Our customers run small tethered inspection drones: dive shops, survey crews and rescue teams. They keep finding lost tools, ropes and debris that they can film but not bring up. I want a bolt-on electric claw gripper for the catalogue, about 1,000 a year, costing us under €250 each to make. It should open to 140 mm, squeeze with 100 N in the hollow of the grip, tow 100 N and be IP68 to 150 m in seawater. Odd shapes mustn't swivel out, and a catch must stay held if power drops. Full travel in 7 seconds is fine. Owners must be able to change bent gripping parts on a boat without opening anything dry.

The drone gives 12 V (9 to 13), 2 A at most, and serial commands through its four-pole M16 x 1 socket with a 12.7 mm sealing bore. The belly has three M3 screws: two 30 mm apart, the third 14 mm behind them on the centreline. A locating pocket sits 18.4 mm ahead of the pair. Four slots for 2 mm fingers sit 147 mm ahead, 6.8 and 13.2 mm either side of centre. Nothing may touch the 27 mm round sonar, 115 mm ahead. The hull drawing has the curves. The tips must reach 300 mm ahead of the front screws, open or shut, to be on camera. Keep it under 420 mm long without its cable, the body under 115 mm wide, and no more than 75 mm below the front screw faces. Under 1 kg in air, please, and close to neutral in water.

We have CNC mills and lathes, a laser, printers and an assembly bench. Nearby suppliers do casting, forging, plastics, rubber, foam, sheet metal, gears, plating, anodising and circuit boards.

**Design reasoning**

## What the grip asks of the drive

I take the hollow of the grip at 68 mm from the jaw pivots, so 100 N there is 6.8 N·m on each jaw. The sea presses with 1.5 MPa at 150 m. The supply allows 12 V × 2 A = 24 W, which has to give both the force and the 7 seconds.

## Layout

| Choice | Taken | Alternative | Why it loses |
|---|---|---|---|
| Tips | one tip closing between two prongs | two flat jaws | an odd shape can turn about the line between two contacts |
| Motor | in line with the screw | above the screw | a 25 mm motor, a 30 mm bearing housing and two 1.75 mm walls need 58.5 mm; the hull and a 3 mm plate leave about 57 |
| Jaw drive | one pin in two slotted levers | rack and toothed sectors | at 15 mm radius it still needs 2 × 7.4 / 0.015 = 990 N, and grit can wedge the teeth |
| Screw | trapezoidal, Tr8 × 2 | ball screw | needs only about 0.4 N·m but runs back under load, so it needs a brake; the cost aim decides |

In line, the drive is long, but the tips have to stand far ahead of the screws anyway. A round tube is also the simplest shape against pressure.

## One pin closes both jaws

The pivots stand 40 mm apart. Each jaw has a half-thickness lever that crosses the centreline, with a slot at 32 degrees. A 14.5 mm stroke of the push rod turns each jaw by 44.6 degrees.

The worst place for force is nearly shut. With 1,100 N on the rod:

- Each jaw gets 550 N, which puts 715 N on the slot wall at a friction of 0.15.
- The arm is 13.6 mm, less 2.4 mm for friction: 715 N × 11.2 mm = 8.0 N·m.
- Pin and bushes take about 0.6, which leaves 7.4 N·m, or 109 N in the hollow.

Laminate shoes spread the load: 715 N over 3.88 × 6.35 mm is 29 MPa. The levers pull off the jaws' mid-plane, so two links, tied at the front by a pin, keep them flat.

The sea pushes the 12 mm rod inward with 1.5 MPa × 113 mm² = 170 N. This helps closing, and opening has to overcome it. With a slippery thread the controller's cut-off lets 1,350 N through, so clevis, pins and levers must bear 1,520 N, or 760 N a side:

- The drive pin is bent by 760 N × 7.6 mm, which gives about 280 MPa. Soft 316 yields near 205, so this pin is turned from bar cold-drawn to 450 MPa.
- The clevis arms carry 760 / (2.05 × 4.6) = 81 MPa beside the pin, and the clevis screw 1,520 / (2 × 4.5) = 170 MPa in shear.
- The shoes press with 40 MPa. With the jaws wide open, the wall behind the slot is bent to an estimated 190 MPa; 6061-T6 yields at about 275. Levers, tie pin and its clip are still to be tested at this load.

## A screw that holds without power

Seals and guides add about 55 N of drag, so the screw pulls 1,155 N. On a 7 mm pitch diameter the lead angle is 5.2 degrees.

| | Needed | Available |
|---|---|---|
| Screw torque, thread friction 0.15 | 1,155 N × 3.5 mm × tan 14.0° = 1.01 N·m | 1.0 rated |
| The same, friction 0.2 | 1.23 N·m | 1.3 at the 1.65 A limit |
| Gearbox and coupling | 1.3 N·m | 2 N·m each |
| Housing screws, 4 × M2.5 | (1,350 + 55) / (4 × 3.39 mm²) = 104 MPa | stainless, about 450 MPa |

Every grip ends at 1.23 N·m, so the motor passes its rating only in the last moment of a squeeze. The thread locks at any friction above 0.09. Two angular contact bearings back to back take thrust both ways, so the gearbox carries none. The bronze nut's lugs slide in a slotted aluminium limiter. A rubber washer lies at each end of travel.

Closing on nothing, at about 85 rpm, the 7.25 turns take 5.1 s; under load the motor runs slower. Hall channels count the turns. After power-up the drive creeps until an opening has found the front washer; from then on the controller stops 0.2 mm short of each washer. Nothing moves at power-up, so a power cut doesn't drop the catch.

## Keeping the sea out

The tube is 34 mm outside and 30.5 inside. The keyway for a strap thins its 1.75 mm wall to 0.95: 1.5 × 34 / (2 × 0.95) = 27 MPa of mean hoop stress there. It is in two lengths that meet on the motor carrier. In a single tube, screws into the carrier would pierce a dry wall; here everything that fastens the tubes lies outside the O-rings.

Each tube end has two rings, squeezed 17 percent. Closing presses the front tube onto its shoulders. Opening, limited to 500 N, pulls on its nylon locking cord at the seam; a tow can load the cords of both tubes.

The rod passes a wiper, a polymer bush and two rings. Head, jaws and clevis are flooded and sit outside this space.

## Hanging under the hull

A moulded plate follows the belly. It has four fingers for the slots, three bosses for the screws and an opening round the sonar. Two saddles and straps hold the tube, with rubber pads to take up play. A key in each strap carries the tow: 100 N on one key is 100 / (3.8 × 0.6) = 44 MPa, half that if both share.

Two rigid foam floats, a right and a left one, lie beside the tube. Slim 30 mm rods, 0.26 litres in all, would leave the claw 0.27 kg heavy and nose down. Width alone, out to the 115 mm limit, would recover less than half of that. So the floats are 36 mm wide and also hang lower, 48 mm deep at the nose, and slope up toward the tail to keep their lift forward. The foam crushes at 4 MPa, against 1.5 at depth.

## Materials and processes

| Pieces | Material | Process | What it asks |
|---|---|---|---|
| Jaws, prongs, clevis | 6061-T6, anodised | milled | access from few sides, corners the cutter can reach |
| Head | 6061-T6, anodised | turned, milled | round sleeve, open slots |
| Links | 6061-T6 | laser-cut | flat outline, holes reamed later |
| Tubes, caps, carrier, limiter, bearing housing | 6061-T6 | turned | concentric seats, simple milled cuts |
| Rod, screw, pins, posts, cable fittings | stainless 316 | turned | tool reliefs beside threads |
| Nut | phosphor bronze | turned, milled | short internal thread |
| Shoes | phenolic laminate | milled | plain blocks |
| Plate, saddles, straps, board holder | PA6-GF30 | injection moulded | draft, even walls |
| Floats | polyurethane foam | moulded | two halves, skin kept closed |

At 1,000 a year, milled jaws need no die, and a casting's slots and bores would need machining anyway. The plate is different: cutting its double curve from solid each time would take too long, so a mould serves the cost aim.

Bought: gearmotor, coupling, bearings, bushes, seals, plug insert, clips and screws.

## Cable and board

The board sits behind the motor on the rear cap. A four-core 7 mm cable enters through a potted penetrator with a rubber gland, and bows round the driver's way to the middle hull screw. No wire crosses a moving joint.

## Assembly and service

1. Screw the motor to the carrier, build the spindle, and join them.
2. Slide on both tubes and lock them; close the front cap over the rod.
3. Plug in the board, close the rear, and draw a vacuum through the vent.
4. Add head, clevis and jaw stack, then plate, straps and floats.

To change jaws, the owner takes out the clipped drive pin and two shoulder screws, draws the jaw stack forward and takes out its tie pin. A short dummy pin keeps links and shoes in line for refitting; it isn't in the model yet and must be packed with each claw. The tube stays shut.

## Check against the brief

| Target | Verdict |
|---|---|
| Opens to 140 mm | met: 142 mm between the rounded tips at the controller's stop |
| 100 N in the hollow | to be tested: 109 N nearly shut at friction 0.15. At 0.2, 1,050 N on the rod would give only 96 N, so the controller ends a grip at 1,100 N: 96 × 1,100 / 1,050 = 101 N. It feels only the motor's current, so the cut-off sits at 1.23 N·m, for thread friction 0.2; at 0.15 this gives 1,230 / (3.5 × tan 14.0°) − 55 = 1,350 N, and clevis, pins and levers have to bear 1,350 + 170 = 1,520 N |
| Tow 100 N | to be tested, with all of it on one strap key |
| IP68, 150 m | to be tested under pressure; corrosion in seawater too, with insulating paste between stainless and wet aluminium |
| Odd shapes don't swivel out | to be tested; three contacts |
| Holds without power | to be tested; locks above friction 0.09 |
| Travel in 7 s | to be tested at 12 V: 5.1 s plus the slow-down at the ends; counted as missed at 9 V, where even the unloaded motor needs about 6.7 s. The gearmotor needs a faster winding; its torque and speed at 9 V, with the current still within 2 A, have to be worked out |
| 12 V, 2 A | met with the present motor: limited to 1.65 A, electronics about 0.02 A; to be worked out for the faster winding, which needs more current for the same torque |
| Tips 300 mm ahead of screws | met: 346 mm shut, 333 open |
| Under 420 long, 115 wide, 75 deep | met: 379, 114 and 73 mm |
| Nothing touches the sonar | met: opening 34.5 × 29.6 mm |
| Fits the belly | screws and pocket met: 2 × 15 = 30 mm apart, the third 257 − 243 = 14 behind, pocket 243 − 224.6 = 18.4 ahead; fingers and curves to be tried on a hull |
| M16 x 1 socket, serial commands | bore met: 12.6 mm insert in 12.7, rings squeezed from 1.5 to (12.7 − 10.2) / 2 = 1.25 mm; contact pattern and protocol have to be asked of the buyer |
| Under 1 kg | to be weighed; estimate 0.97 kg, of which the floats take 0.13 |
| Near neutral in water | met by estimate, to be tested in water: without floats the claw weighs 0.84 kg and displaces 0.36 litres, so 0.84 − 0.36 × 1.025 = 0.47 kg pulls down. The floats' 0.56 litres lift 0.56 × (1.025 − 0.24) = 0.44 kg, which leaves it 0.03 kg heavy |
| Jaws changed on a boat, dry space shut | the tube stays shut; refitting the stack on a boat is to be tested |
| Under €250 | not costed; plain screw without brake, brushed motor and moulded mount serve it, but part prices, machining and assembly have to be added up before release |

Weak spots that remain:

- The floats' lift acts about 15 mm behind the weight that it carries, which leaves about 0.07 N·m nose down. The drone needs trimming either way.
- The tube crosses about 14 mm below the sonar and will block its beam, so height readings can't be relied on with the claw fitted. This stays open: the buyer has yet to say whether the drone can do without them; if not, the layout must change.
- At the tips the squeeze is only 7.4 / 0.103 = 72 N.
- A hand forcing a jaw shut against the locked screw with 100 N at the hollow stresses its lever to an estimated 220 MPa, still to be tested.
- The bearings' axial rating must be confirmed with their supplier, for 1,350 + 55 = 1,405 N.

The model that follows still has the slower motor. This holds up its release, since it decides a target of the brief.

design.py (build123d, millimetres) builds the pieces and their assembly, and ends with product, the parts list, where each made piece names the folder of its shop programs. Its other words: bodies: what moves as one, the first standing still; joins: how the copies of a body hold; joints: a tree, each at 0 in the pose drawn; stops: copies that meet at the end of a range; loops: pins that close a linkage; couples: gears, screws, belts and cables; cables: drawn only; order: each copy with the way it comes from, and how far; show: about six seconds of the product at work; stands: false if it is held, hung or bolted down; mounted: what a wall, door or bench holds; part_of: the larger machine; in_place: wound, tied or threaded where it sits; carries: the load of its use; yearly: how many are made in a year; spec: the ratings, loads, sizes and flows of such a product; lead: screwed in along its way; drives: what moves each axis; tools: tool points with their payload. Part 1 of 2:

FILE: design.py
"""Three-tip claw for an underwater vehicle: 140 mm grip, 100 N, 150 m, 12 V."""
import functools
from math import cos, radians, sin, tan

from build123d import *

# X runs from the jaw pivots toward the cable; heights count from the tube's axis.
AXIS_Z = 29
EDGE, LEAD_IN, THREAD_START = 0.3, 0.5, 0.65
DRAFT = 1  # on the moulded walls
SLOPE = tan(radians(DRAFT))
SLIP = 0.04  # taken off a shaft that slides into its seat
M25_CLEAR, M3_CLEAR, M3_CLOSE = 2.7, 3.4, 3.1

# Jaws
PIVOT_Y, JAW_T, JAW_ROUND, JAW_BOSS_R = 20, 13, 1, 6
CROWN, HEEL, JAW_FRONT = (-45, 36.1), (-100, 11.3), (-104, -20)
SINGLE_TEETH = [(-20, 3.5), (-68, 10.8), (-83.6, 4.9), (-101, -9.5)]
FORK_TEETH = [(-18, 3.7), (-64, 11.8)]
TOOTH_PITCH, GULLET_D = 2.7, 1.7
WINDOW_R, REBATE_W, REBATE_H, ROOT_R = 2.2, 0.6, 2.5, 3.2
DRIVE_X, TIE_X, STROKE = -6.3, -16, 14.5
SHOE_W, SHOE_T, SHOE_R = 8, 6.4, 2  # its flat bears on the slot's wall with 40 MPa at most
SLOT_ANGLE, SLOT_L, SLOT_OVERRUN, SHOE_PLAY = 32, 10.43, 0.5, 0.12  # the shoe's travel, and its spare room at each end
LEVER_L, LEVER_FRONT, LEVER_BACK, LEVER_R, NAPE = 16.6, 5.4, 4.9, 5, (2.5, 6)
LEVER_BELLY, TOE_R = 2.3, 7  # the wall that opens the jaw swells along the tie pin's path
SLOT_WAY = Vector(sin(radians(SLOT_ANGLE)), -cos(radians(SLOT_ANGLE)))
LAP_Z, JAW_SWING = 0.15, 44.6
PIVOT_D, PIVOT_SHOULDER, PIVOT_THREAD = 5, 20, 7
BUSH_D, BUSH_L, BUSH_FLANGE, BUSH_FLANGE_D = 6, 6, 0.5, 10
TOE_STEP_Y, TOE_STEP_H = BUSH_FLANGE_D / 2 + 0.3 - PIVOT_Y, 0.6  # the lever's toe passes under the flange of the other jaw's bush
BUSH_PRESS, BUSH_PLAY = 0.05, 0.06  # a bush's bore closes by its press and keeps this play
PRONG_T, PRONG_EDGE = 11, 0.4
PRONG_RELIEF, PRONG_RELIEF_X = 0.8, -81  # room for the single jaw's tip
PRONG_TEETH = [(-66.2, 12.8), (-85, 6.7), (-103.4, -7)]
POSTS = [(-73, 26), (-59.5, 17.3)]
POST_D, POST_HEAD_D, POST_HEAD_H, POST_SEAT_D = 4, 5.6, 2.2, 5.8
FORK_Z = JAW_T / 2 + PRONG_T
POST_L, POST_TAP = 2 * (FORK_Z - POST_HEAD_H) - 0.6, 6.5
POST_PRESS, POST_NECK_L = 0.025, 5  # tight in the upper prong, so that the post stands still for its screw

# Clevis, links and pins
DRIVE_PIN_D, TIE_PIN_D, FORK_LEAD_IN = 6, 3, 0.8
LINK_Z, LINK_T, LINK_W = JAW_T / 2 + 0.1, 3, 11
CLEVIS_W, CLEVIS_Z, CLEVIS_GAP_Z = 10.6, 11.9, LINK_Z + LINK_T + 0.25
CLEVIS_FLOOR, CLEVIS_L, CROSS_X, CROSS_SEAT_Z, CROSS_TAP_Z, CROSS_SEAT_D = 12.2, 21.7, 16.3, -7.9, 9.2, 6
# Each pin: shank, grip, head across, head high, then groove and thickness of its DIN 6799 clip
DRIVE_PIN = (DRIVE_PIN_D - SLIP, 2 * CLEVIS_Z + 0.2, 7.4, 0.8, 4, 0.7)
TIE_PIN = (TIE_PIN_D - SLIP, 2 * CLEVIS_GAP_Z, 7.7, 1, 2.3, 0.6)
CLIP_PLAY, PIN_END = 0.05, 2

# Head
HEAD_D, HEAD_FRONT, HEAD_END, HEAD_BORE = 40, -5.7, 34, 28
HEAD_WALL_X, HEAD_SEAT_X, HEAD_HOLE_D = 17, 21, 13
HEAD_HOLES = [(y, z) for y in (-9, 9) for z in (-6.3, 6.3)]
EAR_Y, EAR_Z, EAR_END, EAR_FRONT_R, EAR_REAR_R = 25.7, 12.5, 13.2, 4, 10
GAP_Z, GAP_END = JAW_T / 2 + BUSH_FLANGE + 0.15, 6.5
THROAT_W, THROAT_END, THROAT_FLARE = 11.4, 13, 9

# Pressure housing: each tube slides onto plain spigots, located by a shoulder and clocked by screws or the seam's key
TUBE_D, SEAM_X, SEAM_W = 34, 134, 1
TUBE_BORE, TUBE_END, FLANGE_T = 30.5, 229, 3  # it ends ahead of the vehicle's screws
MOUTH_D, MOUTH_L, MOUTH_TAPER, TUBE_SCREW_X = 31.4, 8.5, 1.5, 4.5  # lets the rings pass holes and slots untouched
SPIGOT_D, SPIGOT_L, LAND_D = TUBE_BORE - 0.1, 16.5, MOUTH_D - 0.2
RING_D, RING_CORD, GROOVE_W, GROOVES = 28, 1.5, 2, (10.3, 13.3)  # 17 % squeeze
CORD_D, CORD_X, CORD_PCD, CORD_GROOVE, CORD_SLOT_W, CORD_TAIL = 1.2, 6, 31.1, 1.3, 1.5, 9  # a locking cord holds each tube at the seam
SEAM_KEY_L, SEAM_KEY_W, SEAM_KEY_PRESS = 8, 3, 0.06  # DIN 6885 A, width h9; it lies open, and only its press holds it
CAP_X = HEAD_SEAT_X
FRONT_TUBE_X, REAR_TUBE_X = CAP_X + FLANGE_T, SEAM_X + SEAM_W / 2
FRONT_TUBE_L, REAR_TUBE_L = SEAM_X - SEAM_W / 2 - FRONT_TUBE_X, TUBE_END - REAR_TUBE_X
# Under the head's skirt, the heads of four screws stand as pegs in the front tube
PEG_ANGLES, PEG_D, PEG_SEAT_R, PEG_TAP = (0, 90, 180, 270), 4.6, 14.3, 4.7
# The rod's way from the sea inward: wiper, bush, two rings; the inner ring lies more than a stroke behind the wiper
WIPER_D, WIPER_L, GUIDE_D, GUIDE_L = 16, 3, 14, 8
GLAND_D, GLAND_W, GLANDS, ROD_CLEAR, CAP_TAP = 15.4, 2.6, (12.3, 15.9), 12.2, 7
REAR_SCREW_ANGLES, REAR_TAP, REAR_FLOOR, REAR_POCKET_D = (15, 135, 255), 5.5, -7.5, 25
VENT, VENT_GLAND_D, VENT_GLAND_L = (-9.8, 1), 6.4, 0.8  # M4 port for the vacuum test
INLET = (4, 4)  # the cable leaves off centre, to pass the vehicle's middle screw
FACE_RING_D, FACE_GLAND_D, FACE_GLAND_L = 11.5, 15.3, 1.2  # 20 % squeeze; a collar backs the ring against the sea
RELIEF_W, FINE = 2, 1
STUD_D, STUD_L, CORE_WAY_D, HEX_AF, HEX_D, HEX_L = 10, FLANGE_T - REAR_FLOOR, 5, 17, 19, 4  # M10 x 1 penetrator
CUP_X, CUP_L, POT_D, POT_FLOOR, STUD_COLLAR = 1.5, 5.5, 9, 1.5, FACE_GLAND_L - 0.1
STUD_THREAD_X = -STUD_COLLAR - RELIEF_W
# M14 x 1 gland: its nut stops on the barrel when the rubber sleeve has closed 0.3 a side on the jacket
BARREL_D, CABLE_SEAL_D, CABLE_SEAL_L, CABLE_SEAL_SQUEEZE = 14, 10.5, 6, 0.8
BARREL_END = CUP_X + CUP_L + CABLE_SEAL_L
GLAND_NUT_D, GLAND_NUT_AF, GLAND_NUT_FLAT, GLAND_NUT_L, GLAND_NUT_WALL, GLAND_NUT_BORE = 17.5, 16, 3.5, 8, 2.5, 7.4

# Drive, all of it
ROD_D, ROD_X, ROD_SPIGOT_D, ROD_BORE, ROD_BORE_L = 12, 6.3, 8, 8.5, 42
BUFFER_BORE, BUFFER_D, BUFFER_T = 12.5, 18.8, 2  # a rubber washer at each end of the nut's travel
REAR_BUFFER_BORE = 10.5  # it lies under the nut's end face, and passes over the screw's collar
BUFFER_X = FRONT_TUBE_X + SPIGOT_L
NUT_X, NUT_D, NUT_L, NUT_SOCKET = BUFFER_X + BUFFER_T + STROKE, 15, 20, 8.5
LUG_D, LUG_W, LUG_L, LUG_ROOT_R = 21, 7, 8, 1.6
DOWEL_D, DOWEL_L, DOWEL_PRESS = 4, 6, 0.02  # one through each lug into the rod's wall
ROD_L, ROD_SPIGOT_L, ROD_CROSS_X = NUT_X + NUT_SOCKET - ROD_X, DRIVE_X + CLEVIS_L - ROD_X, DRIVE_X + CROSS_X - ROD_X
ROD_DOWEL_X = NUT_X + LUG_L / 2 - ROD_X
HOUSING_L, HOUSING_D, HOUSING_PCD, PILOT_L = 18.5, 30, 24.5, 1.5
HOUSING_X = NUT_X + NUT_L - PILOT_L
LIMITER_D, LIMITER_L, LIMITER_FLANGE = 19, STROKE + NUT_L - PILOT_L - 0.5, 2
LIMITER_SLOT_W, LIMITER_SLOT_L = LUG_W + 0.2, LUG_L + STROKE + 1
JOURNAL_D, BEARING_D, BEARING_W = 6, 17, 6  # 706 A
LIP_D = 11  # backs the rear buffer under the nut's end, and clears the bearing's inner ring
BEARING_X = HOUSING_X + HOUSING_L - PILOT_L - 2 * BEARING_W
SCREW_D, LEAD, THREAD_ANGLE = 8, 2, 30  # Tr8 x 2
SCREW_ROOT_D, SCREW_FLOOR, NUT_ROOT_D, NUT_FLOOR = 5.5, 0.65, 8.5, 0.65  # each groove's root and its width there: 0.1 of play
SCREW_TIP, SCREW_RELIEF, COLLAR_L = -31, 3, 1.5  # from the collar's seat
SCREW_GROOVE_X, SCREW_TURNS, NUT_TURNS = SCREW_TIP - 2.5, 15, 7
NUT_GROOVE_X = BEARING_X + SCREW_GROOVE_X - NUT_X + (SCREW_TURNS - NUT_TURNS + 0.5) * LEAD  # half a lead off the screw's groove
LOCK_FROM, LOCK_TO, LOCK_PITCH, SCREW_END, SHAFT_D, FLAT_Z = 11.5, 16, 0.75, 23, 5, 2
FLAT_X = LOCK_TO + 1
COUPLING_X, COUPLING_D, COUPLING_L, HUB_L = BEARING_X + LOCK_TO + 0.2, 14, 22, 7
SET_SCREWS = (HUB_L / 2, COUPLING_L - HUB_L / 2)
MOTOR_X, MOTOR_D, MOTOR_L, MOTOR_PILOT_D, MOTOR_PCD, MOTOR_WALL = 124, 25, 56, 7, 17, 3
ENCODER_D, ENCODER_L, COIL_R, LEAD_D = 16, 5.5, 10.5, 2  # the motor's two leads lie in a loose turn round the encoder's cover
CARRIER_NOSE, CARRIER_SEAT = HOUSING_X + HOUSING_L - SEAM_X, MOTOR_X - SEAM_X
CARRIER_END, CHAMBER_D, ACCESS_W, ACCESS_L, CARRIER_TAP = SEAM_W / 2 + SPIGOT_L, 15, 12, 24.6, 6.5

# Board and holder, counted from the rear cap's floor
HOLDER_X = TUBE_END + REAR_FLOOR
BOARD_X, BOARD_Z, BOARD_L, BOARD_W, BOARD_T, BOARD_HOLE_D = -19.5, -3.4, 30, 22, 1.6, 2.4
BOARD_HOLES = [(6, -6.8), (6, 6.8)]
SHELF_Z, SHELF_T, FOOT_T, FOOT_W, FOOT_TOP, FOOT_TAP = -8.3, 2, 2.5, 18.2, 0.5, 6.5
FOOT_HOLES = [(-2.6, -3.4), (2.6, -3.4)]
REST_X, REST_Y, REST_L, REST_W = -8, 5.3, 10, 1.4  # ribs under the sockets
PH_PITCH, PH_W, PH_OFFSET, PH_H, PH_TOP, PH_GRIP = 2, 4.5, -0.55, 6, 8, 0.06  # JST PH, top entry
SUPPLY_SOCKET, MOTOR_SOCKET = (-8.5, 7.2), (-6.5, -7.2)  # middle of each row of pins on the board
CORE_D = 1.2
CORES, CORE_COLOURS = [(-0.9, 0.9), (0.9, 0.9), (-0.9, -0.9), (0.9, -0.9)], ("black", "green", "white", "red")

# Floats and clamps
FLOAT_X, FLOAT_Y, FLOAT_Z, FLOAT_END_R, FLOAT_EDGE_R = 135, 35.5, 4, 9, 5
FLOAT_IN, FLOAT_OUT = 20.7, 57  # from the middle of the claw
FLOAT_SIDE = [(18, 18.8), (210, 18.8), (210, -9), (120, -29), (18, -29)]  # deepest at the nose, where the claw is heavy
FLOAT_HOLE_D, FLOAT_SEAT = 7.4, 4
SADDLES_X, SADDLE_L, WING_Y, WING_Z = (98.5, 185.5), 22, 28, 12.5
FLANK = [(24, WING_Z), (16.8, 19.5), (13.5, 30)]
SPLIT_Z, STRAP_T, STRAP_FLANGE = 0.8, 3, 3.5  # strap and saddle meet face to face
STRAP_Y = WING_Y - 0.2
CLAMP_HOLES = [(x, y) for x in (-6.7, 6.7) for y in (-24, 24)]
SADDLE_WALL, HOLLOW_Y, DECK_Z, DECK_TOP, DECK_HOLES_Y, FLOAT_PILOT_D = 2.8, 20, 19.4, 22, (-6.5, 6.5), 2.3
INSERT_D, INSERT_L = 4, 4
KEYWAY_L, KEYWAY_W, KEYWAY_H, KEY_PLAY = 18, 4, 0.8, 0.2  # a key in each strap takes tow and roll
PAD = (14, 6, 3)  # rubber under each deck, squeezed 20 %, keeps the tube down on its key

# Mounting plate. Each row of the hull: x, height in the middle, rise at HULL_HALF to the side
PLATE_T, HULL_HALF = 3, 35
HULL = [(55, 56, -0.5), (70, 48.3, -0.5), (85, 42, -0.5), (100, 37.3, -0.5), (115, 33.8, 0.6), (130, 31.2, 2), (145, 29.8, 3.2),
        (160, 29.3, 3.9), (175, 29.4, 4.1), (190, 29.9, 4.2), (205, 31, 4.2), (220, 32.9, 4.2), (235, 35.5, 4.2),
        (250, 38.7, 4.2), (265, 42.3, 4.2), (280, 46.3, 4.2), (295, 50.6, 4.2)]
PLATE_NOSE = [(74.5, 0), (75.2, 8), (77, 13.4), (85, 21.8), (96, 24.6)]
TAIL_X, TAIL_R = 243, 32.8
OPENING_X, OPENING_L, OPENING_W = 128, 34.5, 29.6
HOOKS, HOOK_T = [(76, 6.8), (78.2, 13.2)], 2
HOOK_THROAT, HOOK_TIP = (87.5, 42.6), (95.5, 44)
BOSSES, BOSS_D, BOSS_BORE, BOSS_LEAN = [(243, -15, 43.9), (243, 15, 43.9), (257, 0, 46.7)], 9, 3.2, 12  # for the vehicle's M3 screws
BOSS_H = 10.6  # from its top to the flat seat of its screw, under the plate
LUG_X, LUG_Z, BLEND_R = 224.6, 38.8, 0.5

# Cable and plug; the plug's sizes count from its cable end
CABLE_D, PLUG_X, PLUG_Z, PLUG_LEAN, PLUG_L = 7, 395, 48, 25.5, 34.5
PLUG_D, PLUG_COLLAR_L, NECK_D, NECK_END, PLUG_BORE, PLUG_FLOOR, STEM_X = 16.4, 9, 13, 24, 10, 3, 17
SLEEVE_D, SLEEVE_X, SLEEVE_STEP, SLEEVE_THREAD, CONTACT_D = 20, 15.5, 22, 16, 12.6  # M16 x 1 coupling thread
CABLE_WAY_D, SLEEVE_SEAT_D, SLEEVE_BORE = CABLE_D + 2, 12, 12.1
PLUG_JACKET = 10  # the cores' joints lie between the jacket's end and the insert
PLUG_RING_D, PLUG_GROOVES = 10.2, (27, 30)  # 17 % squeeze in the 12.7 bore of the vehicle's socket


def face(points, plane=Plane.XY):
    """A flat face through the points."""
    with BuildSketch(plane) as sketch:
        with BuildLine():
            Polyline(*points, close=True)
        make_face()
    return sketch.sketch


def half_section(steps):
    """The half section of a round piece, from (x, diameter) pairs."""
    return face([(x, d / 2) for x, d in steps])


def corners(sketch, *points):
    """The sketch's corners nearest to the points."""
    return [sketch.vertices().sort_by_distance((*p, 0))[0] for p in points]


def across(x, way=1):
    """The plane across the axis at x, looking along +X or -X."""
    return Plane((x, 0, 0), x_dir=(0, 1, 0), z_dir=(way, 0, 0))


def circle_of(pcd, count, first):
    """(y, z) of holes on a pitch circle."""
    return [(pcd / 2 * cos(a), pcd / 2 * sin(a)) for a in (radians(first + 360 * k / count) for k in range(count))]


HOUSING_HOLES, MOTOR_HOLES = circle_of(HOUSING_PCD, 4, 45), circle_of(MOTOR_PCD, 2, 90)
COARSE = {2.5: 0.45, 3: 0.5, 4: 0.7}
TAP_ROOM = 2  # pitches drilled beyond a blind thread


def tapped(d, depth):
    """A blind tapped hole down from z = 0, with its pilot and the drill's point."""
    core, drilled = (d - COARSE[d]) / 2, depth + TAP_ROOM * COARSE[d]
    with BuildPart() as hole:
        revolve(face([(0, 0), (d / 2, 0), (d / 2, -depth), (core, -depth), (core, -drilled), (0, -drilled - core * tan(radians(20)))], Plane.XZ), Axis.Z)
    return hole.part


def lead_in(d):
    """The chamfer in the mouth of a hole that goes down from z = 0."""
    with BuildPart() as cone:
        Cone(d / 2 - EDGE, d / 2 + EDGE, 2 * EDGE, align=(Align.CENTER, Align.CENTER, Align.MAX))
    return cone.part


def round_about(x, r, angles):
    """Places on a circle about the axis, each with its +Z outward; angles count from the top."""
    return [Rot(a, 0, 0) * Pos(x, 0, r) for a in angles]


# ---------------------------------------------------------------- jaws
def jaw_back():
    """The back of both jaws: round the pivot, over the crown and down the front."""
    rise = CROWN[1] - PIVOT_Y
    radius = (CROWN[0] ** 2 + rise ** 2 - JAW_BOSS_R ** 2) / (2 * (rise - JAW_BOSS_R))
    shoulder = Vector(0, PIVOT_Y) + Vector(-CROWN[0], radius - rise).normalized() * JAW_BOSS_R
    with BuildSketch() as sketch:
        with BuildLine():
            TangentArc((JAW_BOSS_R, PIVOT_Y), shoulder, tangent=(0, 1))
            TangentArc(CROWN, shoulder, tangent=(1, 0))
            TangentArc(CROWN, HEEL, tangent=(-1, 0))
            Polyline(HEEL, JAW_FRONT, (JAW_BOSS_R, JAW_FRONT[1]), (JAW_BOSS_R, PIVOT_Y))
        make_face()
        fillet(corners(sketch, HEEL), 3)
    return sketch.sketch


def jaw_mouth(fork):
    """All that lies behind a jaw's gripping edge and the lever that crosses the centre line."""
    back, start = Vector(-SLOT_WAY.Y, SLOT_WAY.X), Vector(DRIVE_X, 0)
    toe, heel = (start + SLOT_WAY * LEVER_L + back * s for s in (-LEVER_FRONT, LEVER_BACK))
    teeth = FORK_TEETH if fork else SINGLE_TEETH
    armpit = toe + SLOT_WAY * ((teeth[0][1] - toe.Y) / SLOT_WAY.Y)
    with BuildSketch() as sketch:
        with BuildLine():
            Line(teeth[0], armpit)
            SagittaArc(armpit, toe, -LEVER_BELLY)
            Polyline(toe, heel, NAPE, (10, 21), (10, 45), (-110, 45))  # the lever's straight back
            Line(*teeth[:2])
            if fork:
                Polyline(teeth[1], (-78.5, 23), (-80, 32), (-110, 45))  # its end lies between the prongs
            else:
                ThreePointArc(*teeth[1:])
                Polyline(teeth[3], (-110, 1), (-110, 45))
        make_face()
        fillet(corners(sketch, tuple(toe)[:2]), TOE_R)
        fillet(corners(sketch, tuple(heel)[:2]), LEVER_R)
        fillet(corners(sketch, tuple(armpit)[:2], NAPE), ROOT_R)
        fillet(corners(sketch, teeth[-1]), 14 if fork else 1)
    return sketch.sketch


def jaw_lap():
    """Where half the thickness is left free for the other jaw's lever."""
    with BuildSketch() as sketch:
        with BuildLine():
            ThreePointArc((-13.2, 5.2), (-10.2, 11), (-2, 15.7))
            Polyline((-2, 15.7), (12, 16.8), (12, -20), (-24, -20), (-24, -6), (-13.2, 5.2))
        make_face()
    return sketch.sketch


def jaw_slot():
    start, end = -SLOT_OVERRUN, SLOT_L + SLOT_OVERRUN
    with BuildSketch() as sketch:
        with Locations(Vector(DRIVE_X, 0) + SLOT_WAY * ((start + end) / 2)):
            RectangleRounded(end - start + SHOE_W, SHOE_W, SHOE_R, rotation=SLOT_ANGLE - 90)
    return sketch.sketch


def jaw_rebates(fork):
    """The windows as they open in both faces; a step makes each narrower in the middle."""
    with BuildSketch() as sketch:
        with BuildLine():
            ThreePointArc((-10, 24.8), (-30, 29.9), (-50, 31))
            if fork:
                Polyline((-50, 31), (-52, 14.4), (-17.5, 7.9), (-10, 15.8), (-10, 24.8))
            else:
                Polyline((-50, 31), (-52, 12.9), (-17.8, 7.9))
                ThreePointArc((-17.8, 7.9), (-14.5, 13.2), (-10, 17.5))
                Line((-10, 17.5), (-10, 24.8))
        make_face()
        if not fork:
            with BuildLine():
                ThreePointArc((-55, 30.2), (-76, 23.1), (-96.8, 7.6))
                Line((-96.8, 7.6), (-94, 4.4))
                ThreePointArc((-94, 4.4), (-82, 11.6), (-68, 15.4))
                Polyline((-68, 15.4), (-57, 13.8), (-55, 30.2))
            make_face()
        fillet(sketch.vertices(), WINDOW_R)
    return sketch.sketch


def jaw_windows(fork):
    with BuildSketch() as sketch:
        for rebate in jaw_rebates(fork).faces():
            offset(rebate, -REBATE_W, mode=Mode.ADD)
    return sketch.sketch


def gullets(points, first, count):
    """Centres of the round gaps between the teeth, along a straight or curved edge."""
    edge = Edge.make_line(*points) if len(points) == 2 else Edge.make_three_point_arc(*points)
    return [tuple(edge.position_at((first + k * TOOTH_PITCH) / edge.length))[:2] for k in range(count)]


SINGLE_GULLETS = gullets(SINGLE_TEETH[:2], 1.7, 18) + gullets(SINGLE_TEETH[1:], 1.8, 13)
FORK_GULLETS = gullets(FORK_TEETH, 2.2, 14)
PRONG_GULLETS = gullets(PRONG_TEETH, 1.9, 15)


def jaw(fork):
    with BuildPart() as part:
        extrude(jaw_back(), JAW_T / 2, both=True)
        fillet(part.edges().filter_by(Plane.XY), JAW_ROUND)
        extrude(jaw_windows(fork), JAW_T, both=True, mode=Mode.SUBTRACT)
        for side in (1, -1):
            extrude(Pos(0, 0, side * JAW_T / 2) * jaw_rebates(fork), REBATE_H, both=True, mode=Mode.SUBTRACT)
        extrude(jaw_mouth(fork), JAW_T, both=True, mode=Mode.INTERSECT)
        extrude(Pos(0, 0, LAP_Z) * jaw_lap(), JAW_T, dir=(0, 0, -1), mode=Mode.SUBTRACT)
        extrude(jaw_slot(), JAW_T, both=True, mode=Mode.SUBTRACT)
        with Locations((0, TOE_STEP_Y, JAW_T / 2)):
            Box(BUSH_FLANGE_D, BUSH_FLANGE_D, 2 * TOE_STEP_H, align=(Align.CENTER, Align.MAX, Align.CENTER), mode=Mode.SUBTRACT)
        with Locations(*(FORK_GULLETS if fork else SINGLE_GULLETS)):
            Hole(GULLET_D / 2)
        with Locations((0, PIVOT_Y)):
            Hole(BUSH_D / 2)
            with Locations(*round_about(0, JAW_T / 2, (0, 180))):
                add(lead_in(BUSH_D), mode=Mode.SUBTRACT)
        if fork:
            with Locations(*POSTS):
                Hole(POST_D / 2)
    return part.part


def make_single_jaw():
    return jaw(fork=False)


def make_fork_jaw():
    return jaw(fork=True)


def shoe_outline():
    with BuildSketch() as sketch:
        RectangleRounded(SHOE_W - SHOE_PLAY, SHOE_W - SHOE_PLAY, SHOE_R)
    return sketch.sketch


def make_slide_shoe():
    """Turns on the drive pin and slides in a jaw's slot, lubricated by the water."""
    with BuildPart() as part:
        extrude(shoe_outline(), SHOE_T / 2, both=True)
        Hole(DRIVE_PIN_D / 2)
        with Locations(*round_about(0, SHOE_T / 2, (0, 180))):
            add(lead_in(DRIVE_PIN_D), mode=Mode.SUBTRACT)
    return part.part


def prong_outline():
    root, back, horn, heel = (-54.8, 10.3), (-52.9, 20.5), (-71.2, 31.9), (-99.8, 14)
    with BuildSketch() as sketch:
        with BuildLine():
            ThreePointArc(*PRONG_TEETH)
            Polyline(PRONG_TEETH[0], root, back)
            ThreePointArc(back, (-61.5, 24.3), horn)
            ThreePointArc(horn, (-86, 24.3), heel)
            Line(heel, PRONG_TEETH[2])
        make_face()
        fillet(corners(sketch, root, back, horn, PRONG_TEETH[2]), 1.2)
        fillet(corners(sketch, heel), 3)
    return sketch.sketch


def prong(side):
    with BuildPart() as part:
        extrude(prong_outline(), PRONG_T / 2, both=True)
        chamfer(part.faces().sort_by(Axis.Z)[::side][-1].edges(), PRONG_EDGE)
        with Locations(*PRONG_GULLETS):
            Hole(GULLET_D / 2)
        with Locations(*POSTS):
            Hole(POST_D / 2)
        with Locations(*[(x, y, side * PRONG_T / 2) for x, y in POSTS]):
            Cylinder(POST_SEAT_D / 2, 2 * POST_HEAD_H, mode=Mode.SUBTRACT)
        with Locations((PRONG_RELIEF_X, 0, -side * PRONG_T / 2)):
            Box(30, 70, 2 * PRONG_RELIEF, align=(Align.MAX, Align.CENTER, Align.CENTER), mode=Mode.SUBTRACT)
    return part.part


def make_upper_prong():
    return prong(1)


def make_lower_prong():
    return prong(-1)


def make_prong_post():
    d, neck = POST_D - SLIP, POST_D + POST_PRESS
    with BuildPart() as part:
        revolve(half_section([(-POST_HEAD_H, 0), (-POST_HEAD_H, POST_HEAD_D), (0, POST_HEAD_D), (0, neck), (POST_NECK_L, neck), (POST_NECK_L + LEAD_IN, d),
                              (POST_L - LEAD_IN, d), (POST_L, d - EDGE), (POST_L, 0)]), Axis.X)
        with Locations(across(POST_L)):
            add(tapped(2.5, POST_TAP), mode=Mode.SUBTRACT)
    return part.part


# ---------------------------------------------------------------- head and linkage
def ear_outline():
    rear = EAR_END - 0.8 * EAR_REAR_R
    with BuildSketch() as sketch:
        with BuildLine():
            Polyline((HEAD_FRONT, 0), (HEAD_FRONT, EAR_Y), (rear, EAR_Y))
            bend = TangentArc((rear, EAR_Y), (EAR_END, EAR_Y - 0.4 * EAR_REAR_R), tangent=(1, 0))
            Line(bend @ 1, (EAR_END, 0))
            mirror(about=Plane.XZ)
        make_face()
        fillet(corners(sketch, (HEAD_FRONT, EAR_Y), (HEAD_FRONT, -EAR_Y)), EAR_FRONT_R)
    return sketch.sketch


def head_throat():
    """The flared, round-ended slot through the top and bottom of the head."""
    r = THROAT_W / 2
    with BuildSketch() as sketch:
        with BuildLine():
            TangentArc((THROAT_END, 0), (THROAT_END - r, r), tangent=(0, 1))
            side = Line((THROAT_END - r, r), (HEAD_FRONT + THROAT_FLARE - 0.1, r))
            flare = JernArc(side @ 1, (-1, 0), THROAT_FLARE, -90)
            Polyline(flare @ 1, (HEAD_FRONT - 12, r + THROAT_FLARE), (HEAD_FRONT - 12, 0))
            mirror(about=Plane.XZ)
        make_face()
    return sketch.sketch


def head_sleeve():
    socket = TUBE_D + 0.2
    with BuildPart() as part:
        with BuildSketch():
            with BuildLine():
                Polyline((HEAD_END, socket / 2 + 1), (HEAD_END, socket / 2 + EDGE), (HEAD_END - EDGE, socket / 2), (HEAD_SEAT_X, socket / 2),
                         (HEAD_SEAT_X, HEAD_HOLE_D / 2), (HEAD_FRONT, HEAD_HOLE_D / 2), (HEAD_FRONT, HEAD_D / 2), (HEAD_END - 4, HEAD_D / 2))
                TangentArc((HEAD_END - 4, HEAD_D / 2), (HEAD_END, socket / 2 + 1), tangent=(1, 0))
            make_face()
        revolve(axis=Axis.X)
    return part.part


def fork_mouth(x, half):
    """The lead-in to a gap that opens toward -X at x, seen from the side."""
    return face([(x, half + FORK_LEAD_IN), (x + half + FORK_LEAD_IN, 0), (x, -half - FORK_LEAD_IN)], Plane.XZ)


def make_head():
    with BuildPart() as part:
        add(head_sleeve())
        extrude(ear_outline(), EAR_Z, both=True)
        with BuildSketch(across(HEAD_WALL_X, -1)):
            Circle(HEAD_BORE / 2)
        extrude(amount=HEAD_D, mode=Mode.SUBTRACT)
        with BuildSketch(across(GAP_END, -1)):
            Rectangle(3 * EAR_Y, 2 * GAP_Z)
        extrude(amount=HEAD_D, mode=Mode.SUBTRACT)
        extrude(fork_mouth(HEAD_FRONT, GAP_Z), HEAD_D, both=True, mode=Mode.SUBTRACT)
        extrude(head_throat(), HEAD_D, both=True, mode=Mode.SUBTRACT)
        with BuildSketch(across(HEAD_WALL_X)):
            with Locations(*HEAD_HOLES):
                Circle(M3_CLEAR / 2)
        extrude(amount=HEAD_SEAT_X - HEAD_WALL_X, mode=Mode.SUBTRACT)
        # The upper ears are tapped M4, the lower ones reamed for the shoulders
        with Locations((0, PIVOT_Y), (0, -PIVOT_Y)):
            Cylinder(2, 2 * EAR_Z, mode=Mode.SUBTRACT)
            Cylinder(PIVOT_D / 2, EAR_Z, align=(Align.CENTER, Align.CENTER, Align.MAX), mode=Mode.SUBTRACT)
            with Locations(*round_about(0, EAR_Z, [180])):
                add(lead_in(PIVOT_D), mode=Mode.SUBTRACT)
    return part.part


def tongue(nose_x, end_x, width):
    """A bar with one round end about nose_x and one square end."""
    r = width / 2
    with BuildSketch() as sketch:
        with BuildLine():
            ThreePointArc((nose_x, r), (nose_x - r, 0), (nose_x, -r))
            Polyline((nose_x, -r), (end_x, -r), (end_x, r), (nose_x, r))
        make_face()
    return sketch.sketch


def make_clevis():
    with BuildPart() as part:
        extrude(tongue(0, CLEVIS_L, CLEVIS_W), CLEVIS_Z, both=True)
        Box(2 * CLEVIS_FLOOR, 2 * CLEVIS_W, 2 * CLEVIS_GAP_Z, mode=Mode.SUBTRACT)
        extrude(fork_mouth(-CLEVIS_W / 2, CLEVIS_GAP_Z), CLEVIS_W, both=True, mode=Mode.SUBTRACT)
        Hole(DRIVE_PIN_D / 2)
        with Locations((0, 0, CLEVIS_Z)):
            add(lead_in(DRIVE_PIN_D), mode=Mode.SUBTRACT)
        with Locations(across(CLEVIS_L)):
            Hole(ROD_SPIGOT_D / 2)
            add(lead_in(ROD_SPIGOT_D), mode=Mode.SUBTRACT)
        with Locations(Location((CROSS_X, 0, -CLEVIS_Z), (180, 0, 0))):
            CounterBoreHole(M3_CLOSE / 2, CROSS_SEAT_D / 2, CLEVIS_Z + CROSS_SEAT_Z, CLEVIS_Z)
            add(tapped(3, CLEVIS_Z + CROSS_TAP_Z), mode=Mode.SUBTRACT)
    return part.part


def make_link():
    """Keeps the lapped levers flat; its square end on the clevis floor keeps it in line."""
    with BuildPart() as part:
        extrude(tongue(TIE_X - DRIVE_X, CLEVIS_FLOOR - 0.25, LINK_W), LINK_T, dir=(0, 0, 1))
        for x, d in ((0, DRIVE_PIN_D), (TIE_X - DRIVE_X, TIE_PIN_D)):
            with Locations((x, 0, LINK_T)):
                Hole(d / 2)
                add(lead_in(d), mode=Mode.SUBTRACT)
    return part.part


def clip_pin(d, grip, head_d, head_h, groove_d, clip_t):
    land, end = grip + clip_t + CLIP_PLAY, grip + PIN_END
    with BuildPart() as part:
        revolve(half_section([(-head_h, 0), (-head_h, head_d), (0, head_d), (0, d), (grip, d), (grip, groove_d), (land, groove_d), (land, d),
                              (end - LEAD_IN, d), (end, d - 2 * LEAD_IN), (end, 0)]), Axis.X)
    return part.part


def make_drive_pin():
    return clip_pin(*DRIVE_PIN)


def make_tie_pin():
    return clip_pin(*TIE_PIN)


def ring(bore, outside, length):
    with BuildPart() as part:
        revolve(half_section([(0, bore), (0, outside), (length, outside), (length, bore)]), Axis.X)
    return part.part


# ---------------------------------------------------------------- pressure housing
def cord_groove(d, root):
    near, far = CORD_X - CORD_GROOVE / 2, CORD_X + CORD_GROOVE / 2
    return [(near, d), (near, root), (far, root), (far, d)]


def tube_mouth(x, way, corded):
    """A tube's end, from the outside in: chamfer, wide mouth, and the taper to the seal land."""
    steps = [(0.2, TUBE_D), (0, TUBE_D - 0.4), (0, MOUTH_D + 2 * EDGE), (LEAD_IN, MOUTH_D), *cord_groove(MOUTH_D, CORD_PCD + CORD_GROOVE) * corded,
             (MOUTH_L, MOUTH_D), (MOUTH_L + MOUTH_TAPER, TUBE_BORE)]
    return [(x + way * s, d) for s, d in steps]


def spigot(x, way, corded):
    """What enters a tube's end, from the shoulder on: a plain land, then two ring grooves."""
    steps = [(0, LAND_D), *cord_groove(LAND_D, CORD_PCD - CORD_GROOVE) * corded, (MOUTH_L - LEAD_IN, LAND_D), (MOUTH_L, SPIGOT_D)]
    for s in GROOVES:
        steps += [(s, SPIGOT_D), (s, RING_D), (s + GROOVE_W, RING_D), (s + GROOVE_W, SPIGOT_D)]
    steps += [(SPIGOT_L - 0.4, SPIGOT_D), (SPIGOT_L, HOUSING_D)]
    return [(x + way * s, d) for s, d in steps]


def key_outline(x, length, width):
    with BuildSketch() as sketch:
        with Locations((x, 0)):
            SlotOverall(length, width)
    return sketch.sketch


def tube_cuts(mouth, way, strap_x):
    """What is milled into a tube's underside, as outline and depth: the strap's keyway, the notch for the seam's key, and the cord's way in."""
    with BuildSketch() as cord_way:
        with Locations((mouth + way * CORD_X, CORD_TAIL / 2)):
            SlotCenterToCenter(CORD_TAIL, CORD_SLOT_W, rotation=90)
    return [(key_outline(strap_x, KEYWAY_L, KEYWAY_W), KEYWAY_H),
            (key_outline(mouth - way * SEAM_W / 2, SEAM_KEY_L + 0.4, SEAM_KEY_W + SLIP), 2),
            (cord_way.sketch, (TUBE_D - CORD_PCD + CORD_GROOVE) / 2)]


def tube(length, seam_first, cuts, hole_x, hole_d, angles):
    with BuildPart() as part:
        revolve(half_section(tube_mouth(0, 1, seam_first) + tube_mouth(length, -1, not seam_first)[::-1]), Axis.X)
        for outline, depth in cuts:
            extrude(Pos(0, 0, -TUBE_D / 2) * outline, depth, both=True, mode=Mode.SUBTRACT)
        with Locations(*round_about(hole_x, TUBE_D / 2, angles)):
            Cylinder(hole_d / 2, 6, mode=Mode.SUBTRACT)
    return part.part


FRONT_TUBE_CUTS, REAR_TUBE_CUTS = tube_cuts(FRONT_TUBE_L, -1, SADDLES_X[0] - FRONT_TUBE_X), tube_cuts(0, 1, SADDLES_X[1] - REAR_TUBE_X)


def make_front_tube():
    return tube(FRONT_TUBE_L, False, FRONT_TUBE_CUTS, TUBE_SCREW_X, PEG_D, PEG_ANGLES)


def make_rear_tube():
    return tube(REAR_TUBE_L, True, REAR_TUBE_CUTS, REAR_TUBE_L - TUBE_SCREW_X, M3_CLEAR, REAR_SCREW_ANGLES)


def front_cap_turned():
    end, guide_end = FLANGE_T + SPIGOT_L, WIPER_L + GUIDE_L
    bore = [(0, WIPER_D + 2 * EDGE), (LEAD_IN, WIPER_D), (WIPER_L, WIPER_D), (WIPER_L, GUIDE_D + 2 * EDGE), (WIPER_L + LEAD_IN, GUIDE_D),
            (guide_end, GUIDE_D), (guide_end, ROD_CLEAR)]
    for x in GLANDS:
        bore += [(x, ROD_CLEAR), (x, GLAND_D), (x + GLAND_W, GLAND_D), (x + GLAND_W, ROD_CLEAR)]
    with BuildPart() as part:
        revolve(half_section([(0, TUBE_D - 2 * EDGE), (EDGE, TUBE_D), (FLANGE_T, TUBE_D), *spigot(FLANGE_T, 1, False),
                              (end, ROD_CLEAR + 2 * EDGE), (end - EDGE, ROD_CLEAR), *bore[::-1]]), Axis.X)
    return part.part


def make_front_cap():
    with BuildPart() as part:
        add(front_cap_turned())
        with Locations(across(0, -1)), Locations(*HEAD_HOLES):
            add(tapped(3, CAP_TAP), mode=Mode.SUBTRACT)
        with Locations(*round_about(FLANGE_T + TUBE_SCREW_X, PEG_SEAT_R, PEG_ANGLES)):
            Cylinder(PEG_D / 2, 3, align=(Align.CENTER, Align.CENTER, Align.MIN), mode=Mode.SUBTRACT)
            add(tapped(2.5, PEG_TAP), mode=Mode.SUBTRACT)
    return part.part


def rear_cap_turned():
    with BuildPart() as part:
        revolve(half_section([(FLANGE_T, 0), (FLANGE_T, TUBE_D - 2), (FLANGE_T - 1, TUBE_D), (0, TUBE_D), *spigot(0, -1, False), (-SPIGOT_L, REAR_POCKET_D),
                              (REAR_FLOOR, REAR_POCKET_D), (REAR_FLOOR, 0)]), Axis.X)
    return part.part


def make_rear_cap():
    with BuildPart() as part:
        add(rear_cap_turned())
        with Locations(across(FLANGE_T)):
            with Locations(INLET):
                CounterBoreHole(STUD_D / 2, FACE_GLAND_D / 2, FACE_GLAND_L)
            with Locations(VENT):
                CounterBoreHole(2, VENT_GLAND_D / 2, VENT_GLAND_L)
        with Locations(*round_about(-TUBE_SCREW_X, LAND_D / 2, REAR_SCREW_ANGLES)):
            add(tapped(3, REAR_TAP), mode=Mode.SUBTRACT)
        with Locations(*[Pos(0, y, z) * across(REAR_FLOOR, -1).location for y, z in FOOT_HOLES]):
            add(tapped(2.5, FOOT_TAP), mode=Mode.SUBTRACT)
    return part.part


def penetrator_turned():
    seat, neck, relief, root = CUP_X + CUP_L, STUD_D - 1.5, HEX_L + RELIEF_W, BARREL_D - 1.5
    with BuildPart() as part:
        revolve(half_section([(-STUD_L, CORE_WAY_D), (-STUD_L, STUD_D - 2 * THREAD_START), (THREAD_START - STUD_L, STUD_D), (STUD_THREAD_X, STUD_D),
                              (STUD_THREAD_X, neck), (-STUD_COLLAR, neck), (-STUD_COLLAR, FACE_RING_D), (0, FACE_RING_D),
                              (0, HEX_D), (HEX_L - 0.6, HEX_D), (HEX_L, HEX_AF - 0.2), (HEX_L, root), (relief, root), (relief, BARREL_D),
                              (BARREL_END - THREAD_START, BARREL_D), (BARREL_END, BARREL_D - 2 * THREAD_START), (BARREL_END, CABLE_SEAL_D + 2 * EDGE),
                              (BARREL_END - LEAD_IN, CABLE_SEAL_D), (seat, CABLE_SEAL_D), (seat, POT_D), (CUP_X, POT_D), (CUP_X, CORE_WAY_D)]), Axis.X)
    return part.part


def make_penetrator():
    with BuildPart() as part:
        add(penetrator_turned())
        with BuildSketch(across(0)):
            RegularPolygon(HEX_AF / 2, 6, major_radius=False)
        extrude(amount=2 * BARREL_END, both=True, mode=Mode.INTERSECT)
    return part.part


def make_gland_nut():
    """Squeezes the rubber sleeve onto the cable; its mouth flares where the cable bends."""
    d, start, end = GLAND_NUT_D, -GLAND_NUT_L, GLAND_NUT_WALL
    with BuildPart() as part:
        revolve(half_section([(start, BARREL_D), (start, d - 2 * EDGE), (start + EDGE, d), (end - LEAD_IN, d), (end, d - 2 * LEAD_IN), (end, GLAND_NUT_BORE + 1.6),
                              (LEAD_IN, GLAND_NUT_BORE), (0, GLAND_NUT_BORE), (0, BARREL_D + 0.1), (-RELIEF_W, BARREL_D + 0.1), (-RELIEF_W, BARREL_D)]), Axis.X)
        with Locations(*round_about(end - GLAND_NUT_FLAT, GLAND_NUT_AF / 2, (0, 180))):
            Box(d, d, d, align=(Align.MIN, Align.CENTER, Align.MIN), mode=Mode.SUBTRACT)
    return part.part


# ---------------------------------------------------------------- drive
def push_rod_turned():
    d, tail, socket, floor = ROD_SPIGOT_D - SLIP, ROD_D - SLIP, ROD_L - NUT_SOCKET, ROD_L - ROD_BORE_L
    with BuildPart() as part:
        revolve(half_section([(0, 0), (0, d - 2 * LEAD_IN), (LEAD_IN, d), (ROD_SPIGOT_L, d), (ROD_SPIGOT_L, ROD_D - 1), (ROD_SPIGOT_L + 1.5, ROD_D),
                              (socket - 1, ROD_D), (socket - LEAD_IN, tail), (ROD_L - LEAD_IN, tail), (ROD_L, tail - 2 * LEAD_IN), (ROD_L, ROD_BORE), (floor, ROD_BORE),
                              (floor - ROD_BORE / 2 * tan(radians(20)), 0)]), Axis.X)
    return part.part


def make_push_rod():
    """It stands on the floor of the nut's socket; the dowels clock its cross hole to the nut's lugs."""
    with BuildPart() as part:
        add(push_rod_turned())
        with Locations((ROD_CROSS_X, 0)):
            Hole(M3_CLOSE / 2)
        with Locations(*round_about(ROD_DOWEL_X, 0, [90])):
            Hole((DOWEL_D + SLIP) / 2)
    return part.part


def thread_turn(root_d, floor, outward):
    """One turn of a trapezoidal groove that opens outward (1) or inward (-1), about Z."""
    root, height = root_d / 2, 0.7 * LEAD
    mouth, half = root + outward * height, floor / 2 + height * tan(radians(THREAD_ANGLE / 2))
    with BuildPart() as part:
        with BuildLine() as path:
            Helix(LEAD, LEAD, root)
        sweep(face([(root, -floor / 2), (root, floor / 2), (mouth, half), (mouth, -half)], Plane.XZ), path.line, is_frenet=True)
    return part.part


def drive_nut_turned():
    with BuildPart() as part:
        revolve(half_section([(EDGE, ROD_D), (0, ROD_D + 2 * EDGE), (0, LUG_D), (LUG_L, LUG_D), (LUG_L, NUT_D), (NUT_L - EDGE, NUT_D), (NUT_L, NUT_D - 2 * EDGE),
                              (NUT_L, SCREW_D), (NUT_L - LEAD / 2, SCREW_D - LEAD), (NUT_SOCKET, SCREW_D - LEAD), (NUT_SOCKET, ROD_D)]), Axis.X)
    return part.part


def nut_outline():
    with BuildSketch(across(0)) as sketch:
        Circle(NUT_D / 2)
        Rectangle(LUG_D + 1, LUG_W)
        fillet([v for v in sketch.vertices() if abs(v.X) < NUT_D / 2], LUG_ROOT_R)
    return sketch.sketch


def make_drive_nut():
    with BuildPart() as part:
        add(drive_nut_turned())
        extrude(nut_outline(), NUT_L, dir=(1, 0, 0), mode=Mode.INTERSECT)
        with Locations(*round_about(LUG_L / 2, 0, [90])):
            Hole((DOWEL_D - DOWEL_PRESS) / 2)
        with Locations(*[across(NUT_GROOVE_X + k * LEAD) for k in range(NUT_TURNS)]):
            add(thread_turn(NUT_ROOT_D, NUT_FLOOR, -1), mode=Mode.SUBTRACT)
    return part.part


def lead_screw_turned():
    relief, root, stub = -COLLAR_L - SCREW_RELIEF, SCREW_ROOT_D - 0.2, SHAFT_D - SLIP / 2
    with BuildPart() as part:
        revolve(half_section([(SCREW_TIP, 0), (SCREW_TIP, root), (SCREW_TIP + 1, SCREW_D), (relief, SCREW_D), (relief, root), (-COLLAR_L, root), (-COLLAR_L, 9),
                              (0, 9), (0, JOURNAL_D), (LOCK_TO - LEAD_IN, JOURNAL_D), (LOCK_TO, stub),
                              (SCREW_END - EDGE, stub), (SCREW_END, stub - 2 * EDGE), (SCREW_END, 0)]), Axis.X)
    return part.part


def make_lead_screw():
    with BuildPart() as part:
        add(lead_screw_turned())
        with Locations(*[across(SCREW_GROOVE_X + k * LEAD) for k in range(SCREW_TURNS)]):
            add(thread_turn(SCREW_ROOT_D, SCREW_FLOOR, 1), mode=Mode.SUBTRACT)
        with Locations((FLAT_X, 0, FLAT_Z)):
            Box(SCREW_D, SCREW_D, SCREW_D, align=(Align.MIN, Align.CENTER, Align.MIN), mode=Mode.SUBTRACT)
    return part.part

def make_limiter():
    """Its slot keeps the nut from turning, and each of its ends keeps a buffer in place."""
    d, bore, end = LIMITER_D - 2 * SLIP, NUT_D + 1, PILOT_L - 0.1
    with BuildPart() as part:
        revolve(half_section([(-LIMITER_L, bore), (-LIMITER_L, LIMITER_D + 0.5), (-LIMITER_FLANGE, LIMITER_D + 0.5), (-LIMITER_FLANGE, HOUSING_D), (0, HOUSING_D),
                              (0, d), (end - EDGE, d), (end, d - 2 * EDGE), (end, bore)]), Axis.X)
        with Locations((-LIMITER_L, 0)):
            Box(2 * LIMITER_SLOT_L, HOUSING_D, LIMITER_SLOT_W, mode=Mode.SUBTRACT)
        extrude(fork_mouth(-LIMITER_L, LIMITER_SLOT_W / 2), HOUSING_D, both=True, mode=Mode.SUBTRACT)
        with Locations(across(0)), Locations(*HOUSING_HOLES):
            Hole(M25_CLEAR / 2)
    return part.part


def make_bearing_housing():
    seat, recess = BEARING_X - HOUSING_X, PILOT_L + BUFFER_T
    with BuildPart() as part:
        revolve(half_section([(0, LIMITER_D), (0, HOUSING_D - 2 * EDGE), (EDGE, HOUSING_D), (HOUSING_L - EDGE, HOUSING_D), (HOUSING_L, HOUSING_D - 2 * EDGE),
                              (HOUSING_L, BEARING_D + 2 * EDGE), (HOUSING_L - EDGE, BEARING_D), (seat, BEARING_D), (seat, LIP_D), (recess, LIP_D), (recess, LIMITER_D)]), Axis.X)
        with Locations(across(0, -1)), Locations(*HOUSING_HOLES):
            Hole(M25_CLEAR / 2)
    return part.part


def carrier_turned():
    nose, d, floor = CARRIER_NOSE - PILOT_L, BEARING_D - SLIP, CARRIER_SEAT - MOTOR_WALL
    with BuildPart() as part:
        revolve(half_section([(nose, CHAMBER_D), (nose, d - 0.4), (nose + 0.2, d), (CARRIER_NOSE, d), (CARRIER_NOSE, HOUSING_D), *spigot(-SEAM_W / 2, -1, True)[::-1],
                              (-SEAM_W / 2, TUBE_D - 0.6), (SEAM_W / 2, TUBE_D - 0.6), *spigot(SEAM_W / 2, 1, True), (CARRIER_END, MOTOR_D + 1.2),
                              (CARRIER_END - LEAD_IN, MOTOR_D + 0.2), (CARRIER_SEAT, MOTOR_D + 0.2), (CARRIER_SEAT, MOTOR_PILOT_D), (floor, MOTOR_PILOT_D), (floor, CHAMBER_D)]), Axis.X)
    return part.part


def seam_key_seat():
    return key_outline(0, SEAM_KEY_L, SEAM_KEY_W - SEAM_KEY_PRESS)


def make_motor_carrier():
    """Joins the two tubes. The slot in its nose lets a key reach the motor screws and the coupling."""
    with BuildPart() as part:
        add(carrier_turned())
        with BuildSketch(across(-CARRIER_END - 0.1, -1)):
            Rectangle(ACCESS_W, TUBE_D)
        with BuildSketch(across(CARRIER_SEAT - MOTOR_WALL, -1)):
            SlotOverall(ACCESS_L, ACCESS_W, rotation=90)
        extrude(amount=-CARRIER_NOSE, mode=Mode.SUBTRACT)
        extrude(Pos(0, 0, -TUBE_D / 2) * seam_key_seat(), SEAM_KEY_W, both=True, mode=Mode.SUBTRACT)
        with Locations(across(CARRIER_SEAT)), Locations(*MOTOR_HOLES):
            Hole(M3_CLEAR / 2, MOTOR_WALL + 1)
        with Locations(across(CARRIER_NOSE, -1)), Locations(*HOUSING_HOLES):
            add(tapped(2.5, CARRIER_TAP), mode=Mode.SUBTRACT)
    return part.part


def make_board():
    with BuildPart() as part:
        with BuildSketch():
            Rectangle(BOARD_L, BOARD_W)
            with Locations(*BOARD_HOLES):
                Circle(BOARD_HOLE_D / 2, mode=Mode.SUBTRACT)
        extrude(amount=BOARD_T)
    return part.part


def foot_holes():
    with BuildPart() as part:
        with BuildSketch(Plane.YZ):
            with Locations(*FOOT_HOLES):
                Circle(M25_CLEAR / 2)
        extrude(amount=-2 * FOOT_T)
    return part.part


def make_board_holder():
    top, front = SHELF_Z + SHELF_T, BOARD_X - BOARD_L / 2
    with BuildPart() as part:
        with BuildSketch(Plane.XY.offset(SHELF_Z)):
            Rectangle(-front, FOOT_W, align=(Align.MAX, Align.CENTER))
        extrude(amount=SHELF_T)
        # The foot stands square against the cap, below the cores; its other faces are drafted
        with BuildSketch(Plane.XY.offset(top)):
            Rectangle(FOOT_T, FOOT_W, align=(Align.MAX, Align.CENTER))
        with BuildSketch(Plane.XY.offset(FOOT_TOP)):
            Rectangle(FOOT_T - 0.08, FOOT_W - 0.3, align=(Align.MAX, Align.CENTER))
        loft()
        with BuildSketch(Plane.XY.offset(top)):
            with Locations((BOARD_X + REST_X, REST_Y), (BOARD_X + REST_X, -REST_Y)):
                Rectangle(REST_L, REST_W)
        extrude(amount=BOARD_Z - top, taper=DRAFT)
        with Locations(*[(BOARD_X + x, y, top) for x, y in BOARD_HOLES]):
            Cone(2.27, 2.2, BOARD_Z - top, align=(Align.CENTER, Align.CENTER, Align.MIN))
            Hole(0.9)
        add(foot_holes(), mode=Mode.SUBTRACT)
    return part.part


# ---------------------------------------------------------------- mount and floats
@functools.cache
def hull(top, bottom, half=HULL_HALF):
    """A layer that follows the vehicle's belly, from top to bottom above the plate's face."""
    with BuildPart() as part:
        for x, z, rise in HULL:
            rise *= (half / HULL_HALF) ** 2
            with BuildSketch(Plane.YZ.offset(x)):
                with BuildLine():
                    upper, lower = (Bezier((-half, z + h + rise), (0, z + h - rise), (half, z + h + rise), mode=Mode.PRIVATE) for h in (top, bottom))
                    add([upper, lower])
                    Line(upper @ 0, lower @ 0)
                    Line(upper @ 1, lower @ 1)
                make_face()
        loft()
    return part.part


def plate_outline():
    lean = radians(3.2)
    tail = (TAIL_X - TAIL_R * sin(lean), TAIL_R * cos(lean))
    with BuildSketch() as sketch:
        with BuildLine():
            Spline(*PLATE_NOSE, tangents=((0, 1), (cos(lean), sin(lean))))
            Line(PLATE_NOSE[-1], tail)
            TangentArc((TAIL_X + TAIL_R, 0), tail, tangent=(0, 1))
            mirror(about=Plane.XZ)
        make_face()
        with Locations((OPENING_X, 0)):
            SlotOverall(OPENING_L, OPENING_W, mode=Mode.SUBTRACT)
    return sketch.sketch


def hook(front):
    """A finger that overhangs the plate and enters a slot in the hull."""
    r = HOOK_T / 2
    with BuildPart() as part:
        extrude(face([(front, 43.5), (front, 46.4), (HOOK_TIP[0] - 1, 49), HOOK_TIP, HOOK_THROAT, (HOOK_THROAT[0], 39.5)], Plane.XZ), HOOK_T, both=True)
        extrude(face([(-r - 0.15, 38), (r + 0.15, 38), (r - 0.1, 50), (0.1 - r, 50)], Plane.YZ), 100, dir=(1, 0, 0), mode=Mode.INTERSECT)
        fillet(part.faces().sort_by(Axis.Z)[-1].edges(), 0.6)
    return part.part


def hull_boss(y):
    """A boss, still unbored, with its top at z = 0, faced to the hull's slope; the outer two have a key."""
    with BuildPart() as part:
        with Locations((0, 0, 2)):  # upright in the mould's pull
            Cone(BOSS_D / 2 + 0.15, BOSS_D / 2 - 0.05, 10.3, align=(Align.CENTER, Align.CENTER, Align.MAX))
        if y:
            with BuildSketch(Plane.XY.offset(-7.5)):
                with Locations((0, y / abs(y) * BOSS_D / 2)):
                    Rectangle(1.8, 2.2)
            extrude(amount=9.5, taper=DRAFT)
        split(bisect_by=Plane.XY.rotated((0, -BOSS_LEAN, 0)), keep=Keep.BOTTOM)
    return part.part


def hull_lug():
    with BuildPart() as part:
        with BuildSketch(Plane.XY.offset(-7)):
            Rectangle(1.8, 6)
        extrude(amount=7, taper=DRAFT)
        fillet([e for e in part.edges() if e.center().Z > -6], BLEND_R)
    return part.part


def make_mounting_plate():
    with BuildPart() as upper:
        for x, y, z in BOSSES:
            with Locations((x, y, z)):
                add(hull_boss(y))
        add(hull(-1, -20), mode=Mode.SUBTRACT)
    # Four bosses below stand on the saddles' decks, and three pads seat the vehicle's screws
    feet = [(x, y, DECK_TOP) for x in SADDLES_X for y in DECK_HOLES_Y]
    with BuildPart() as lower:
        with Locations(*feet):
            Cone(3.7, 4, 16, align=(Align.CENTER, Align.CENTER, Align.MIN))
        with Locations(*[(x, y, z - BOSS_H) for x, y, z in BOSSES]):
            Cone(3.7, 3.8, 5, align=(Align.CENTER, Align.CENTER, Align.MIN))
        add(hull(-1, -20), mode=Mode.INTERSECT)
    with BuildPart() as part:
        add(hull(0, -PLATE_T))
        extrude(plate_outline(), 70, dir=(0, 0, 1), mode=Mode.INTERSECT)
        add([upper.part, lower.part])
        for front, y in HOOKS:
            with Locations((0, y), (0, -y)):
                add(hook(front))
        with Locations((LUG_X, 0, LUG_Z)):
            add(hull_lug())
        with Locations(*BOSSES):
            Hole(BOSS_BORE / 2, 15)
        for x, y, z in feet:
            with Locations((x, y, z)):
                Cylinder(INSERT_D / 2, 2 * INSERT_L + 1, mode=Mode.SUBTRACT)
                Cone(1.75, 1.55, 11.5 if x == SADDLES_X[0] else 5.9, align=(Align.CENTER, Align.CENTER, Align.MIN), mode=Mode.SUBTRACT)
    return part.part


def both_sides(points):
    return points + [(-u, z) for u, z in points[::-1]]


def drafted(length, z0, z1):
    """A slab across the tube that is length long at z0 and narrows toward z1."""
    with BuildPart() as part:
        extrude(face(both_sides([(length / 2, z0), (length / 2 - abs(z1 - z0) * SLOPE, z1)]), Plane.XZ), 2 * WING_Y, both=True)
    return part.part


def saddle_hollow():
    """The coring under a saddle's deck."""
    with BuildPart() as part:
        extrude(face(both_sides([(HOLLOW_Y, 0), (HOLLOW_Y - 0.2, 11), (15.5, 15.6), (13.2, DECK_Z)]), Plane.YZ), SADDLE_L, both=True)
        add(drafted(SADDLE_L - 2 * SADDLE_WALL, 0, DECK_TOP), mode=Mode.INTERSECT)
    return part.part


def wing_cores():
    """The float screw's pilot and the coring above it, in the +Y wing."""
    with BuildPart() as part:
        with BuildSketch(Plane.XZ.offset(-WING_Y - 1)):
            with Locations((0, 8.6)):
                Rectangle(6.4, 3)
        extrude(amount=7, taper=DRAFT)
        with BuildSketch(Plane.XZ.offset(-WING_Y - 1)):
            with Locations((0, FLOAT_Z)):
                Circle(FLOAT_PILOT_D / 2)
        extrude(amount=WING_Y - HOLLOW_Y + 1.5)
    return part.part
